Subject: frame for our hire racing quadcopters

Hello,

We hire out racing quadcopters to clubs, schools and company events. Beginners fly them into gates, walls and wet grass all day. We want our own frame, supplied bare, without motors or electronics, and would take 3,000 a year. Frames are wearing parts for us, so price matters: aim at the lower middle of the market.

It is a 170 mm frame, measured diagonally between motors, for 4 inch propellers. Motors have M3 screws on 16 and 19 mm circles, or M2 on 12 mm. A 6 mm shaft clip sticks out underneath, and the propeller hub ends 25 mm above the motor's seat. Each motor pulls up to 5 N and has a speed controller 16 mm wide. The flight controller has M3 holes 30.5 mm square and needs 20 mm of height with its wiring. The battery weighs 150 g, sees 6 g at full thrust and has a 20 mm strap. Its lead and two SMA aerial sockets need a secure place at the back. Ready to fly, a craft weighs about 350 g.

Our cameras are 26 x 26 or 22 x 22 mm, 12 mm deep behind the mounting face, about 15 g, with M12 lenses. Novices need an upward tilt of 30 degrees or less, racers 40 or more. We set it at the bench.

The frame must take a 50 N knock on any motor end, the tail or the top. A chafed lead must not short through it. Bare, it may weigh 100 g, and it must fit our trays, 185 x 150 mm and 42 mm deep. Staff carry one pocket hex key.

The maker is an ordinary small-series shop: it moulds, prints, turns, mills, bends and cuts sheet in metals, plastics and laminates, and buys in castings, fasteners and finishes.

Regards,
Fleet manager

**Design reasoning**

**Finding room between the propellers**

The hard part is space. Four propellers of 101.6 mm have to turn around a camera 26 mm wide, on a 170 mm diagonal. On a square layout the discs come to 85 × sin 45° − 50.8 = 9.3 mm from the centre line, so the camera stands inside them. I could put it ahead of the discs. A cage 29.5 mm wide would then start 83 mm ahead of centre and make the frame about 187 mm long and 152 mm wide, too big for the 185 x 150 tray.

So I turn the arms outward. The front and rear propellers touch when 170 × cos θ falls to 101.6, at 53.3°. I take 52.5°. The motors stand 103.5 mm apart lengthwise and 134.9 mm across, the propellers pass each other by 1.9 mm, and the discs stay 16.6 mm off the centre line. That leaves room for a cage whose outer faces are at 14.75 mm.

**One plate for body and arms**

Separate arms would suit a hire fleet, since one could be changed alone. Each needs about 25 mm of root lapped between body plates: 4 × 25 × 18.5 × 3.2 mm of glass laminate is 11 g, and eight more screws are 5 g. That takes a 90 g frame to about 106 g, and puts screw holes where the arm bends most. I make body and arms one plate, and accept that a broken arm costs the whole plate.

The worst knock is 50 N on a rear motor. At the arm's root a board slot leaves about 14 mm of width, 58.6 mm from the motor. In 3.2 mm sheet the stress is 50 × 58.6 / (14.05 × 3.2² / 6) = 122 MPa.

- Aluminium, at the mass limit, could be 2.6 mm thick. It would see 185 MPa and stay bent from about 65 N, as 6061-T6 yields at 240. It also conducts.
- Carbon laminate is lighter and more than twice as stiff, but dearer, and a chafed lead can short through it.
- FR4, woven glass in epoxy, insulates, shrugs off wet grass and has 345 MPa in its weaker direction. By the sum above an arm breaks near 140 N, and springs back until then.

I choose FR4, 3.2 mm. The cloth lies at 45° to the frame's axis, so its fibres run within 7.5° of every arm; laid square, they would be 37.5° off. The price is stiffness. Under 5 N the motor rises about 5 × 58.6³ / (3 × 22,000 × 50.8) = 0.3 mm, and I expect the arms' first vibration near 100 Hz, which the flight controller's tuning has to live with.

The arms are at least 18 mm wide, for the 16 mm speed controllers, and spread to 31.5 mm at the motor. Radial slots take both motor patterns, and a 7 mm hole clears the shaft clip. Seven windows down the body save 5 g.

**Two levels on top**

At 25° of tilt the larger camera needs 26 cos 25° + 12 sin 25° = 28.6 mm of height, so the roof over it stands on 30 mm posts, a stock length. The boards need only 20 mm. One long top plate at 30 mm would be simpler, but would carry the battery 6 mm higher and raise the whole craft's centre of mass by 6 × 150 / 350 = 2.6 mm. It would also put the battery in the way each time the tilt is changed. I use a low deck on 24 mm posts and a small cap over the camera.

The deck's two front ears share the middle posts with the cap. Each of these is a 24 mm standoff, the 1.6 mm deck and a 4.4 mm spacer, 30 mm in all, with one M3 x 16 screw down through the stack. The posts are 5 mm across: 26.4 mm remains between the middle pair for the camera, and 0.8 mm outside each for the propeller.

The deck is FR4 too. The battery pulls 0.15 × 9.81 × 6 = 8.8 N, which gives at most 16 MPa. The strap passes through two 24 mm slots, with a rail 1.5 mm wide outside each. The tail has two 7 mm aerial holes and a fork, 4 mm wide, for the battery lead.

The deck's rear screw heads stand 1.65 mm above it, under the battery. In a crash they could dent a lithium pack and set it alight, so a pad of firm TPU, 46 x 29 mm and 3 mm thick, is glued to the deck and holds the pack 1.35 mm clear of them. Notches in its edges leave the heads open to the key.

**Camera tilt without a pivot**

A pivot with clamp screws gives any angle, but it can slip in a crash, and a 1.65 mm screw head would stand in the 1.9 mm between wall and propeller. Instead, the camera plate has a tab on each side, pushed into one of two pairs of slots in the walls, at 25 and 45°. Nothing stands proud.

The 45° slots are centred 20.9 mm above the bottom plate and 11.4 mm from the walls' rear edge. The larger camera's top corner then reaches 20.9 + 13 cos 45° − 0.75 sin 45° = 29.6 mm, 0.4 mm under the cap, and its lower front corner stays 0.4 mm behind the front posts. With the slots 1.1 mm higher and 1.5 mm further forward, it would strike the cap by 0.7 mm and the posts by about 1 mm. A pair at 35°, which the brief doesn't ask for, would run into the 45° slots, so there is none.

Walls, cap and camera plate are 1.5 mm PA6-GF30. It is tough, and gives enough for a push fit: the camera plate's tabs and the walls' upper tabs are 0.06 mm longer than their slots. Stiffer laminate would need far more force for the same overlap. The walls' lower tabs drop loosely into the bottom plate, and the walls are 0.04 mm higher than the posts, so that the cap's screws clamp them. The deck's sheet and the standoffs can vary by more than that, so their tolerances have yet to be settled.

**Making it**

The plates are drilled and routed, the outline last. Moulding the nylon pieces would mean three tools for 3,000 sets, and a routed fit can be corrected sheet by sheet through the cutter's offset. The cutter asks for rounded inside corners, so the windows have radii and the tab slots have 1.2 mm reliefs, which let the square tabs seat. The spacer is turned, and the pad is cut from sheet with a knife. Standoffs and screws are bought; all twelve screws are M3 button heads with a 2 mm socket.

**Assembly and service**

The six posts are screwed to the bottom plate from below. Walls and camera plate are pushed together and lowered in as a cage. Then come the deck with its two rear screws, the pad, which is glued down, the spacers, and the cap with its four screws. All screws get medium thread locker. Most are tightened to 0.5 N m, the cap's to 0.3. At 0.3 the pull is about 0.3 / (0.2 × 0.003) = 500 N, which presses a spacer's 6.7 mm² end into the nylon at 74 MPa; 0.5 would make that 123.

To change the tilt, staff take off the cap, lift out the cage and move the plate. The deck stays on its rear screws, but the two spacers come loose and can be lost. The controllers' leads run inward along the arms to the boards under the deck.

**Check against the brief**

- Propellers: clear on paper, 1.9 mm apart and 0.8 mm from posts and deck, but not yet shown to stay so. I expect up to 0.7 mm of tolerance and flex, a guess that must be worked out and is to be tested. If it proves low, the middle posts must move back and the deck's edge inward. The cap is 5 mm above the hubs.
- Motor, controller, board, strap and aerial fits: met. The boards have holes 30.5 mm square and 24 mm of height. How well the fork holds the battery lead is to be tested.
- Thrust of 5 N: met, 12 MPa.
- Knock of 50 N: on a motor, met by calculation at 122 MPa of 345, or 155 with the knock at the arm's very tip. On the cap's middle, met at 50 × 26.5 / 4 / (11.7 × 1.5² / 6) = 75 MPa of 110 for moist nylon; on its edge I estimate up to 80, to be tested. On one prong of the tail I estimate 320 MPa of 345 beside the aerial hole, too close for an estimate, so this isn't shown. The deck must be thicker: 2 mm would give 320 × (1.6 / 2)² = 205 MPa, still to be tested. So are real crashes.
- Tilt: the angles are met, 25° and 45°. The larger camera has only about 0.2 mm to spare on each side between the middle posts, as little below it at 25°, and 0.4 mm above it at 45°, so its fit is open until the tolerances of camera, sheet and posts are added up.
- Tray: met, about 167 x 135 x 38 mm.
- Mass: met, as the pieces add up to 58 + 7 + 5 + 6 + 8.5 + 5, about 90 g of the 100 allowed. That misses the 86 g I specify, so that figure must be corrected, and the scales have to confirm it.
- Shorts: met for the plates. The posts are metal, but stand apart from each other on insulating sheet.
- One key: 2 mm fits every screw. The round posts have no flats to hold if the wrong screw lets go first, so this stays open: if trials show it, the lower screws need a stronger locker.
- Price: not costed, so the target is open until the shop has quoted for 3,000 sets.

Other weak spots are the strap rails, the webs of 1.2 mm between the tilt slots, and the pad's glue. If the pad comes off, the rear screw heads can dent the battery, so a frame that has lost its pad mustn't fly. No glue is specified yet; one must be chosen and proved on wet, knocked frames first.

design.py (build123d, millimetres) builds the pieces and their assembly, and ends with product, the parts list, where each made piece names the folder of its shop programs. Its other words: bodies: what moves as one, the first standing still; joins: how the copies of a body hold; order: each copy with the way it comes from, and how far; carries: the load of its use; yearly: how many are made in a year; spec: the ratings, loads, sizes and flows of such a product; tools: tool points with their payload.

FILE: design.py
"""Frame of a 170 mm racing quadcopter. X points to the nose, Y to the left, Z up."""

from math import cos, radians, sin

from build123d import *


# Sheet
PLATE_MATERIAL = "FR4"  # bottom plate and deck: black woven glass-epoxy laminate
CAGE_MATERIAL = "PA6-GF30"  # cap, walls and camera plate: tough, and gives enough for a push fit
BOTTOM_T, DECK_T = 3.2, 1.6
WEAVE_ANGLE = 45  # of the bottom plate's cloth to the long axis, so that the fibres run along the arms
SHEET_T = 1.5  # cap, walls and camera plate

# Fits; the cage's tabs and slots are finished with one cutter, whose offset is set by a trial fit on each sheet
GRIP = 0.06  # a tab of the cage is so much longer than its slot: it is pushed in by hand and stays tight
PLAY = 0.05  # of that tab across its thickness
FOOT_PLAY = 0.1  # of a wall's lower tab in the bottom plate, both ways
PINCH = 0.04  # the walls are so much higher than the posts, so that the cap's screws clamp them
RELIEF_D = 1.2  # at the corners of tab slots and the roots of tabs
LEAD_IN = 0.3  # chamfer at the ends of tabs, and at the mouths of the cap's slots and of the posts
TAB_BEVEL = 0.5  # lead-in across a tab's thickness
M3_CLEAR = 3.2
M2_CLEAR = 2.2

# Screws, ISO 7380 M3; each goes in with medium thread locker at 0.5 N m, the cap's four at 0.3
THREAD_D, THREAD_PITCH = 3, 0.5
HEAD_D, HEAD_H, HEAD_RIM, HEAD_TOP_D, HEAD_DOME_R = 5.7, 1.65, 0.25, 2.6, 3
SOCKET_AF, SOCKET_DEPTH = 2, 1.1
SCREW_L, LONG_SCREW_L = 8, 16

# Posts: (x, y) of the left one of each pair
FRONT_POST = (62.3, 12.3)
MIDDLE_POST = (36, 15.7)  # a 26 mm camera passes between the two, and a 4 inch propeller 0.8 outside each
REAR_POST = (-23, 14.7)
POST_MATERIAL = "aluminium 6061-T6"
POST_D, POST_CHAMFER = 5, 0.1
SHORT_POST_L, TALL_POST_L = 24, 30  # stock lengths of round M3 standoffs
SPACER_L = TALL_POST_L - SHORT_POST_L - DECK_T
POST_BORE = THREAD_D - THREAD_PITCH  # tap drill, right through
POST_THREAD_L = 10  # at each end

# Levels; the frame stands on the heads of its lower screws
BOTTOM_Z = HEAD_H
FLOOR_Z = BOTTOM_Z + BOTTOM_T
DECK_Z = FLOOR_Z + SHORT_POST_L
CAP_Z = FLOOR_Z + TALL_POST_L

# Outlines are left halves, given as corners (x, y, radius); holes and slots are the left one of each pair.

# Arms; x from the frame's centre toward the motor
MOTOR_DIAGONAL = 170
MOTOR_R = MOTOR_DIAGONAL / 2
ARM_ANGLE = 52.5  # from the frame's long axis
ARM_CORNERS = [(15, 8.7, 0), (74.3, 10.8, 1.6), (79, 15.8, 0.5), (96, 11.8, 0.5), (100.7, 0, 0.5)]
ARM_NOTCH_AT, ARM_NOTCH_R = (47, 14.3), 5  # a shallow notch in each edge
SHAFT_HOLE_D = 7
M3_SLOT_PITCH, M3_SLOT_ANGLE = (16, 19), 45  # 16 x 19 mm M3 motor pattern
M2_SLOT_PITCH, M2_SLOT_ANGLE = (11, 14), -10  # takes the 12 mm M2 motor pattern
# Each arm's direction, and its hand: neighbours are mirror images
ARMS = [(ARM_ANGLE, 1), (180 - ARM_ANGLE, -1), (180 + ARM_ANGLE, 1), (360 - ARM_ANGLE, -1)]

# Body of the bottom plate
BODY_Y = 18.6
BODY_CORNERS = [(-61.5, 9.3, 3), (-52.2, BODY_Y, 3), (61, BODY_Y, 3), (64, 15.5, 2), (67.5, 15, 3)]
WAIST_L, WAIST_Y, WAIST_R = 30, 23.5, 9  # the web between a front and a rear arm
ARM_ROOT_R = 5
WINDOW_R = 2
BOTTOM_WINDOW_L, WINDOW_X, WINDOW_PITCH = 15.5, 10.3, 13.7
BOTTOM_WINDOWS = {9.5: [-WINDOW_X - n * WINDOW_PITCH for n in (2, 1, 0)] + [WINDOW_X], 7.3: [22.7, 35, 50.5]}  # width: x of each
TAIL_WINDOW_X, TAIL_WINDOW_W, TAIL_WINDOW_R = -48, 6, 1
TAIL_WINDOWS = [(-7.5, 10), (10, 4.5)]  # y, length
STACK_PITCH = 30.5  # 30.5 x 30.5 mm M3 flight controller pattern
BOARD_Y = 18.3  # outer row of board fixings
SPARE_HOLES = [(-57, 9.5), (-29.5, STACK_PITCH / 2), (0, BOARD_Y)]
BOARD_SLOTS, BOARD_SLOT_L, BOARD_SLOT_W = [(22, BOARD_Y), (-19.5, BOARD_Y)], 4.5, 2.8
TAIL_SLOT, TAIL_SLOT_L, TAIL_SLOT_W = (-45.5, 15), 12, 2.5
ARROW_X, ARROW_CORNERS = 60, [(-3.5, 2.2, 1), (0, 2.2, 0.5), (0, 7, 1), (6, 0, 1)]  # points the way of flight

# Relieved slots along the edges of deck and cap, which stay empty
MOUNT_Y, MOUNT_SLOT_L = 17.6, 9.5
TOP_Y = 21.4  # widest line of deck and cap

# Deck
EAR_Y = MIDDLE_POST[1] - POST_D / 2  # the ears' inner edges are flush with the middle posts
DECK_FRONT_X = 28.7
DECK_CORNERS = [
    (-43.7, 2, 1.8), (-53.3, 2, 2), (-55.3, 4, 2), (-59.3, 4, 1),  # fork for the battery lead
    (-59.3, 7, 2), (-47, 16, 4), (-29.5, 16, 8), (-22.5, BODY_Y, 8), (5.5, BODY_Y, 8), (13.5, TOP_Y, 6), (24.3, TOP_Y, 1.5),
    (25.5, 20.2, 1.5), (29.5, 20.2, 5), (39, 17.4, 2),  # the ear's outer corner is cut back flush with its post, out of the propeller's disc
    (39, EAR_Y, 2), (DECK_FRONT_X, EAR_Y, 1),
]
DECK_NOTCH_AT, DECK_NOTCH_D = (DECK_FRONT_X, 5.5), 3  # in the front edge
DECK_WINDOW_L = 14
DECK_WINDOWS = {6.5: [-36, -18.8], 8: [-7.8, 7.8, 19.5]}  # width: x of each
AERIAL_HOLE, AERIAL_HOLE_D = (-49, 7.5), 7  # passes an SMA socket
STRAP_SLOT, STRAP_SLOT_L, STRAP_SLOT_W = (-7.5, 16.2), 24, 1.8
TIE_SLOT, TIE_SLOT_L, TIE_SLOT_W = (26.3, 14), 3, 1.5
DECK_MOUNT_SLOT = (18, MOUNT_Y)

# Battery pad, glued to the deck; it holds the pack clear of the rear screw heads
PAD_MATERIAL = "TPU"
PAD_X = STRAP_SLOT[0]
PAD_L, PAD_W, PAD_T, PAD_R = 46, 29, 3, 2  # fits between the strap slots
PAD_NOTCH_D = 7  # leaves the screw heads open to the key

# Cap; x from the middle posts
CAP_X = MIDDLE_POST[0]
CAP_CORNERS = [
    (-2, 10.5, 8), (-3.5, 14, 5), (-3.5, 18.3, 4), (2.5, TOP_Y, 6), (20.7, TOP_Y, 3),
    (24.5, 16.4, 3), (30.3, 16.4, 4), (30.3, 8.3, 4),  # ear round the front post
    (17.5, 8.3, 14), (9.7, 4.2, 6),  # notch over the lens
]
CAP_MOUNT_SLOT = (7.8, MOUNT_Y)
CAP_OVAL, CAP_OVAL_L, CAP_OVAL_W = (2, 10), 4.5, 3

# Side walls; x from the rear edge, heights from the bottom plate
WALL_X, WALL_Y = 39.3, 14  # rear edge and middle plane in the frame
WALL_L, WALL_H = 20.2, TALL_POST_L + PINCH
WALL_TAB_X, WALL_TAB_L = 11.6, 9.6
CAP_SLOT_SIZE = (WALL_TAB_L - GRIP, SHEET_T + PLAY)  # length and width, for the upper tab
FOOT_SLOT_SIZE = (WALL_TAB_L + FOOT_PLAY, SHEET_T + FOOT_PLAY)  # for the lower tab
WALL_HOLE, WALL_HOLE_D = (3, 14.2), 4.3
TILT_SLOTS = [(6.9, 17.4, 25), (11.4, 20.9, 45)]  # x, height, degrees that the camera looks up

# Camera plate; x runs up the plate from the lens
# It takes a 26 x 26 or 22 x 22 mm FPV camera with an M12 lens, 12 deep behind the plate, at either tilt.
CAMERA_SETTING = TILT_SLOTS[0]  # changed by hand with the cap off
CAMERA_W = 2 * WALL_Y - SHEET_T  # its shoulders seat on both walls
CAMERA_ABOVE, CAMERA_BELOW = 10.3, 14
CAMERA_CLIP = 6.5  # the lower corners pass the front posts at the steepest tilt
CAMERA_TAB_L = 11.5
TILT_SLOT_SIZE = (CAMERA_TAB_L - GRIP, SHEET_T + PLAY)  # length and width, in the walls
LENS_D = 17
HOLDER_SLOT_L = 22.2  # M2 screws of the lens holder, at 20 mm
LOCK_NOTCH_W, LOCK_NOTCH_END, LOCK_NOTCH_R = 3, 10.5, 1.2  # for the lens's lock screw
CAMERA_HOLE, CAMERA_HOLE_D = (-11.3, 5), 2
LEAD_NOTCH_W, LEAD_NOTCH_DEPTH, LEAD_NOTCH_R = 5, 1, 0.75


def pair(*points):
    """Each point and its mirror image on the right side."""
    return [(x, side * y) for x, y in points for side in (1, -1)]


POSTS = pair(FRONT_POST, MIDDLE_POST, REAR_POST)
STACK_HOLES = pair((STACK_PITCH / 2, STACK_PITCH / 2), (-STACK_PITCH / 2, STACK_PITCH / 2))
WALL_SLOTS = pair((WALL_X + WALL_TAB_X, WALL_Y))
CAP_WALL_SLOTS = [(x - CAP_X, y) for x, y in WALL_SLOTS]
CAP_HOLES = [(x - CAP_X, y) for x, y in pair(MIDDLE_POST, FRONT_POST)]
MOTORS = [(MOTOR_R * cos(radians(angle)), MOTOR_R * sin(radians(angle))) for angle, hand in ARMS]


def symmetric(corners):
    """A shape symmetric about X, from the corners of its left half."""
    corners = corners + [(x, -y, r) for x, y, r in reversed(corners) if y]
    with BuildSketch() as shape:
        Polygon(*[(x, y) for x, y, r in reversed(corners)], align=None)
        for x, y, r in corners:
            if r:
                fillet(shape.vertices().sort_by_distance((x, y, 0))[0], r)
    return shape.sketch


def tab_slot(length, width=SHEET_T):
    """A slot along X for a tab of thin sheet, relieved at its four corners."""
    with BuildSketch() as slot:
        Rectangle(length, width)
        with GridLocations(length - RELIEF_D, width, 2, 2):
            Circle(RELIEF_D / 2)
    return slot.sketch


def tab(length, height):
    """A tab that stands on the X axis, with a lead-in at both ends of its tip."""
    with BuildSketch() as shape:
        Rectangle(length, height, align=(Align.CENTER, Align.MIN))
        chamfer(shape.vertices().group_by(Axis.Y)[-1], LEAD_IN)
    return shape.sketch


def tab_reliefs(length):
    """The two reliefs at a tab's root, which let its shoulders seat."""
    with BuildSketch() as shape:
        with GridLocations(length + RELIEF_D, 0, 2, 1):
            Circle(RELIEF_D / 2)
    return shape.sketch


def motor_slots(pitch, width, angle):
    """Four radial slots that take motor screws from the smaller to the larger pitch."""
    with BuildSketch() as slots:
        with PolarLocations(sum(pitch) / 4, 4, start_angle=angle):
            SlotCenterToCenter((pitch[1] - pitch[0]) / 2, width)
    return slots.sketch


def make_bottom_plate():
    with BuildSketch() as arm:
        add(symmetric(ARM_CORNERS))
        with Locations(*pair(ARM_NOTCH_AT)):
            Circle(ARM_NOTCH_R, mode=Mode.SUBTRACT)
    with BuildPart() as plate:
        with BuildSketch() as outline:
            add(symmetric(BODY_CORNERS))
            Rectangle(WAIST_L, 2 * WAIST_Y)
            for angle, hand in ARMS:
                add(arm.sketch, rotation=angle)
            fillet([v for v in outline.vertices() if abs(abs(v.Y) - WAIST_Y) < 1e-3], WAIST_R)
            fillet([v for v in outline.vertices() if abs(abs(v.Y) - BODY_Y) < 1e-3 and abs(v.X) < WALL_X], ARM_ROOT_R)
        extrude(amount=BOTTOM_T)
        # Motor seats
        with BuildSketch():
            for (angle, hand), motor in zip(ARMS, MOTORS):
                with Locations(motor):
                    Circle(SHAFT_HOLE_D / 2)
                    add(motor_slots(M3_SLOT_PITCH, M3_CLEAR, angle + M3_SLOT_ANGLE))
                    add(motor_slots(M2_SLOT_PITCH, M2_CLEAR, angle + hand * M2_SLOT_ANGLE))
        extrude(amount=BOTTOM_T, mode=Mode.SUBTRACT)
        # Windows
        with BuildSketch():
            for width, places in BOTTOM_WINDOWS.items():
                with Locations(*[(x, 0) for x in places]):
                    RectangleRounded(width, BOTTOM_WINDOW_L, WINDOW_R)
            for y, length in TAIL_WINDOWS:
                with Locations((TAIL_WINDOW_X, y)):
                    RectangleRounded(TAIL_WINDOW_W, length, TAIL_WINDOW_R)
            with Locations((ARROW_X, 0)):
                add(symmetric(ARROW_CORNERS))
        extrude(amount=BOTTOM_T, mode=Mode.SUBTRACT)
        # Slots
        with BuildSketch():
            with Locations(*pair(*BOARD_SLOTS)):
                SlotOverall(BOARD_SLOT_L, BOARD_SLOT_W)
            with Locations(*pair(TAIL_SLOT)):
                SlotOverall(TAIL_SLOT_L, TAIL_SLOT_W)
            with Locations(*WALL_SLOTS):
                add(tab_slot(*FOOT_SLOT_SIZE))
        extrude(amount=BOTTOM_T, mode=Mode.SUBTRACT)
        with Locations(*POSTS, *STACK_HOLES, *pair(*SPARE_HOLES)):
            Hole(M3_CLEAR / 2)
    return plate.part


def make_deck():
    with BuildPart() as deck:
        with BuildSketch():
            add(symmetric(DECK_CORNERS))
            with Locations(*pair(DECK_NOTCH_AT)):
                Circle(DECK_NOTCH_D / 2, mode=Mode.SUBTRACT)
        extrude(amount=DECK_T)
        # Windows and slots
        with BuildSketch():
            for width, places in DECK_WINDOWS.items():
                with Locations(*[(x, 0) for x in places]):
                    RectangleRounded(width, DECK_WINDOW_L, WINDOW_R)
            with Locations(*pair(STRAP_SLOT)):
                SlotOverall(STRAP_SLOT_L, STRAP_SLOT_W)
            with Locations(*pair(TIE_SLOT)):
                SlotOverall(TIE_SLOT_L, TIE_SLOT_W)
            with Locations(*pair(DECK_MOUNT_SLOT)):
                add(tab_slot(MOUNT_SLOT_L))
        extrude(amount=DECK_T, mode=Mode.SUBTRACT)
        with Locations(*pair(AERIAL_HOLE)):
            Hole(AERIAL_HOLE_D / 2)
        with Locations((0, 0), *pair(MIDDLE_POST, REAR_POST)):
            Hole(M3_CLEAR / 2)
    return deck.part


def make_battery_pad():
    with BuildPart() as pad:
        with BuildSketch():
            RectangleRounded(PAD_L, PAD_W, PAD_R)
            with Locations(*pair((REAR_POST[0] - PAD_X, REAR_POST[1]))):
                Circle(PAD_NOTCH_D / 2, mode=Mode.SUBTRACT)
        extrude(amount=PAD_T)
    return pad.part


def make_cap():
    """Built as it is cut, with its underside up."""
    with BuildPart() as cap:
        extrude(symmetric(CAP_CORNERS), amount=SHEET_T, dir=(0, 0, 1))
        with BuildSketch():
            with Locations(*CAP_WALL_SLOTS):
                add(tab_slot(*CAP_SLOT_SIZE))
            with Locations(*pair(CAP_MOUNT_SLOT)):
                add(tab_slot(MOUNT_SLOT_L))
            with Locations(*pair(CAP_OVAL)):
                SlotOverall(CAP_OVAL_L, CAP_OVAL_W, rotation=90)
        extrude(amount=SHEET_T, mode=Mode.SUBTRACT)
        # Lead-in for the walls' tabs
        with BuildSketch(Plane.XY.offset(SHEET_T)):
            with Locations(*CAP_WALL_SLOTS):
                RectangleRounded(*[size + 2 * LEAD_IN for size in CAP_SLOT_SIZE], 2 * LEAD_IN)
        extrude(amount=-LEAD_IN, taper=45, mode=Mode.SUBTRACT)
        with Locations(*CAP_HOLES):
            Hole(M3_CLEAR / 2)
    return cap.part


def make_side_wall():
    with BuildPart() as wall:
        with BuildSketch():
            Rectangle(WALL_L, WALL_H, align=Align.MIN)
            with Locations((WALL_TAB_X, WALL_H)):
                Rectangle(WALL_TAB_L, SHEET_T - PINCH, align=(Align.CENTER, Align.MIN))  # ends flush with the cap
                add(tab_reliefs(WALL_TAB_L), mode=Mode.SUBTRACT)
            with Locations(Location((WALL_TAB_X, 0), 180)):
                add(tab(WALL_TAB_L, BOTTOM_T))
                add(tab_reliefs(WALL_TAB_L), mode=Mode.SUBTRACT)
        extrude(amount=SHEET_T)
        chamfer(wall.edges().group_by(Axis.Z)[-1].sort_by(Axis.Y)[0], TAB_BEVEL)
        with BuildSketch():
            with Locations(*[Location((x, height), 90 + tilt) for x, height, tilt in TILT_SLOTS]):
                add(tab_slot(*TILT_SLOT_SIZE))
        extrude(amount=SHEET_T, mode=Mode.SUBTRACT)
        with Locations(WALL_HOLE):
            Hole(WALL_HOLE_D / 2)
    return wall.part


def make_camera_plate():
    with BuildPart() as plate:
        with BuildSketch() as outline:
            with Locations((-CAMERA_BELOW, 0)):
                Rectangle(CAMERA_BELOW + CAMERA_ABOVE, CAMERA_W, align=(Align.MIN, Align.CENTER))
                chamfer(outline.vertices().group_by(Axis.X)[0], CAMERA_CLIP)
                RectangleRounded(2 * LEAD_NOTCH_DEPTH, LEAD_NOTCH_W, LEAD_NOTCH_R, mode=Mode.SUBTRACT)
            with Locations(Location((0, CAMERA_W / 2), 0), Location((0, -CAMERA_W / 2), 180)):
                add(tab(CAMERA_TAB_L, SHEET_T))
                add(tab_reliefs(CAMERA_TAB_L), mode=Mode.SUBTRACT)
        extrude(amount=SHEET_T)
        edges = plate.edges().group_by(Axis.Z)[-1].sort_by(Axis.Y)
        chamfer([edges[0], edges[-1]], TAB_BEVEL)
        # Lens opening
        with BuildSketch():
            Circle(LENS_D / 2)
            SlotOverall(HOLDER_SLOT_L, M2_CLEAR, rotation=90)
            RectangleRounded(LOCK_NOTCH_END, LOCK_NOTCH_W, LOCK_NOTCH_R, align=(Align.MAX, Align.CENTER))
        extrude(amount=SHEET_T, mode=Mode.SUBTRACT)
        with Locations(*pair(CAMERA_HOLE)):
            Hole(CAMERA_HOLE_D / 2)
    return plate.part


def standoff(length):
    """Round aluminium standoff, tapped M3 at both ends."""
    with BuildPart() as post:
        Cylinder(POST_D / 2, length, align=(Align.CENTER, Align.CENTER, Align.MIN))
        chamfer(post.edges().filter_by(GeomType.CIRCLE), POST_CHAMFER)
        Hole(POST_BORE / 2)
        with Locations(Plane.XY.offset(length), -Plane.XY):
            CounterSinkHole(THREAD_D / 2, THREAD_D / 2 + LEAD_IN, POST_THREAD_L, counter_sink_angle=90)
    return post.part


def make_tall_standoff():
    return standoff(TALL_POST_L)


def make_short_standoff():
    return standoff(SHORT_POST_L)


def make_spacer():
    with BuildPart() as spacer:
        Cylinder(POST_D / 2, SPACER_L, align=(Align.CENTER, Align.CENTER, Align.MIN))
        chamfer(spacer.edges().sort_by(Axis.Z)[-1], POST_CHAMFER)
        with Locations((0, 0, SPACER_L)):
            CounterSinkHole(M3_CLEAR / 2, M3_CLEAR / 2 + LEAD_IN, counter_sink_angle=90)
    return spacer.part


def button_screw(length):
    """ISO 7380 M3; the head bears on z = 0."""
    tip = 0.7 * THREAD_PITCH
    with BuildPart() as screw:
        with BuildSketch(Plane.XZ):
            with BuildLine():
                Polyline((HEAD_TOP_D / 2, HEAD_H), (0, HEAD_H), (0, -length), (THREAD_D / 2 - tip, -length), (THREAD_D / 2, tip - length),
                         (THREAD_D / 2, 0), (HEAD_D / 2, 0), (HEAD_D / 2, HEAD_RIM))
                RadiusArc((HEAD_D / 2, HEAD_RIM), (HEAD_TOP_D / 2, HEAD_H), -HEAD_DOME_R)
            make_face()
        revolve(axis=Axis.Z)
        with BuildSketch(Plane.XY.offset(HEAD_H)):
            RegularPolygon(SOCKET_AF / 2, 6, major_radius=False)
        extrude(amount=-SOCKET_DEPTH, mode=Mode.SUBTRACT)
    return screw.part


def make_screw():
    return button_screw(SCREW_L)


def make_long_screw():
    return button_screw(LONG_SCREW_L)


def camera_place(x, height, tilt):
    """Where the camera plate stands when its tabs are in that pair of slots."""
    return Location((WALL_X + x, 0, FLOOR_Z + height), (0, -90 - tilt, 0)) * Location((0, 0, -SHEET_T / 2))


if __name__ == "__main__":
    wall, tall, short, spacer = make_side_wall(), make_tall_standoff(), make_short_standoff(), make_spacer()
    screw, long_screw = make_screw(), make_long_screw()
    assembly = Compound(children=[
        Location((0, 0, BOTTOM_Z)) * make_bottom_plate(),  # Bottom plate-1
        Location((0, 0, DECK_Z)) * make_deck(),  # Deck-1
        Location((CAP_X, 0, CAP_Z + SHEET_T), (180, 0, 0)) * make_cap(),  # Cap-1
        *[Location((WALL_X, y + SHEET_T / 2, FLOOR_Z), (90, 0, 0)) * wall for x, y in WALL_SLOTS],  # Side wall
        camera_place(*CAMERA_SETTING) * make_camera_plate(),  # Camera plate-1
        Location((PAD_X, 0, DECK_Z + DECK_T)) * make_battery_pad(),  # Battery pad-1
        *[Location((x, y, FLOOR_Z)) * tall for x, y in pair(FRONT_POST)],  # Tall standoff
        *[Location((x, y, FLOOR_Z)) * short for x, y in pair(MIDDLE_POST, REAR_POST)],  # Short standoff
        *[Location((x, y, DECK_Z + DECK_T)) * spacer for x, y in pair(MIDDLE_POST)],  # Spacer
        *[Location((x, y, BOTTOM_Z), (180, 0, 0)) * screw for x, y in POSTS],  # Screw
        *[Location((x, y, DECK_Z + DECK_T)) * screw for x, y in pair(REAR_POST)],  # Screw
        *[Location((x, y, CAP_Z + SHEET_T)) * screw for x, y in pair(FRONT_POST)],  # Screw
        *[Location((x, y, CAP_Z + SHEET_T)) * long_screw for x, y in pair(MIDDLE_POST)],  # Long screw
    ])


def copies(name, first, last):
    return [f"{name}-{n}" for n in range(first, last + 1)]


def bought_standoff(length):
    threads = [{"male": False, "d": THREAD_D, "pitch": THREAD_PITCH, "from": [0, 0, mouth], "to": [0, 0, end]}
               for mouth, end in ((0, POST_THREAD_L), (length, length - POST_THREAD_L))]
    return {"bought": f"round standoff M{THREAD_D} x {length}, {POST_D} across, female both ends", **RED, "threads": threads}


PLATE = {"material": PLATE_MATERIAL, "finish": "#343435 plastic"}
CAGE = {**PLATE, "material": CAGE_MATERIAL}
RED = {"material": POST_MATERIAL, "finish": "#b5122e anodised aluminium"}
UP, DOWN = [0, 0, 1], [0, 0, -1]
# The frame has no axes, drives or wiring: the buyer adds motors, boards, camera and battery.
# 4 inch propellers pass deck, posts and walls at any height. They turn under the cap: motor and hub may be 28 high at most.
THRUST_N = 5  # of each motor
KNOCK_N, PRONG_AT = 50, (-56, 6)  # on a motor pad, or on one prong of the deck's tail
BATTERY_KG, MANOEUVRE_G = 0.15, 6  # a 4-cell 1300 mAh pack on the deck, at full thrust

product = {
    "name": "Racing quadcopter frame, 170 mm",
    "yearly": 3000,
    "pieces": {
        "Bottom plate": {"folder": "bottom_plate", **PLATE},
        "Deck": {"folder": "deck", **PLATE},
        "Cap": {"folder": "cap", **CAGE},
        "Side wall": {"folder": "side_wall", **CAGE},
        "Camera plate": {"folder": "camera_plate", **CAGE},
        "Battery pad": {"folder": "battery_pad", **PLATE, "material": PAD_MATERIAL},
        "Tall standoff": bought_standoff(TALL_POST_L),
        "Short standoff": bought_standoff(SHORT_POST_L),
        "Spacer": {"folder": "spacer", **RED},
        "Screw": {"bought": f"ISO7380 M3x{SCREW_L}", "finish": "stainless steel"},
        "Long screw": {"bought": f"ISO7380 M3x{LONG_SCREW_L}", "finish": "stainless steel"},
    },
    "bodies": {"frame": ["Bottom plate-1"]},
    "joins": [[other, wall, "press"] for wall in copies("Side wall", 1, 2) for other in ("Camera plate-1", "Cap-1")]
    + [["Battery pad-1", "Deck-1", "glue"]],
    "order": [
        {"put": ["Bottom plate-1"]},
        {"put": copies("Short standoff", 1, 4) + copies("Tall standoff", 1, 2), "from": UP, "travel": 10},
        {"put": copies("Screw", 1, 6), "from": DOWN, "travel": 12},
        {"group": "cage", "steps": [
            {"put": ["Camera plate-1"]},
            {"put": ["Side wall-1"], "from": [0, 1, 0], "travel": 10},
            {"put": ["Side wall-2"], "from": [0, -1, 0], "travel": 10},
        ]},
        {"put": ["@cage"], "from": UP, "travel": 40},
        {"put": ["Deck-1"], "from": UP, "travel": 25},
        {"put": copies("Screw", 7, 8), "from": UP, "travel": 40},
        {"put": ["Battery pad-1"], "from": UP, "travel": 40},
        {"put": copies("Spacer", 1, 2), "from": UP, "travel": 35},
        {"put": ["Cap-1"], "from": UP, "travel": 55},
        {"put": copies("Screw", 9, 10) + copies("Long screw", 1, 2), "from": UP, "travel": 75},
    ],
    "carries": [{"on": ["Deck-1"], "newtons": BATTERY_KG * 9.81 * MANOEUVRE_G}],
    "tools": [{"on": "Deck-1", "at": [0, 0, DECK_Z + DECK_T + PAD_T], "payload_kg": BATTERY_KG}],
    "spec": {
        "grams": 86,
        "mates": [["Bottom plate-1", f"holes {STACK_PITCH}"]],
        "loads": [
            *[{"on": "Bottom plate-1", "newtons": THRUST_N, "way": UP, "at": [x, y, FLOOR_Z]} for x, y in MOTORS],
            {"on": "Bottom plate-1", "newtons": KNOCK_N, "way": DOWN, "at": [*MOTORS[0], FLOOR_Z]},
            {"on": "Deck-1", "newtons": KNOCK_N, "way": DOWN, "at": [*PRONG_AT, DECK_Z + DECK_T]},
        ],
    },
}
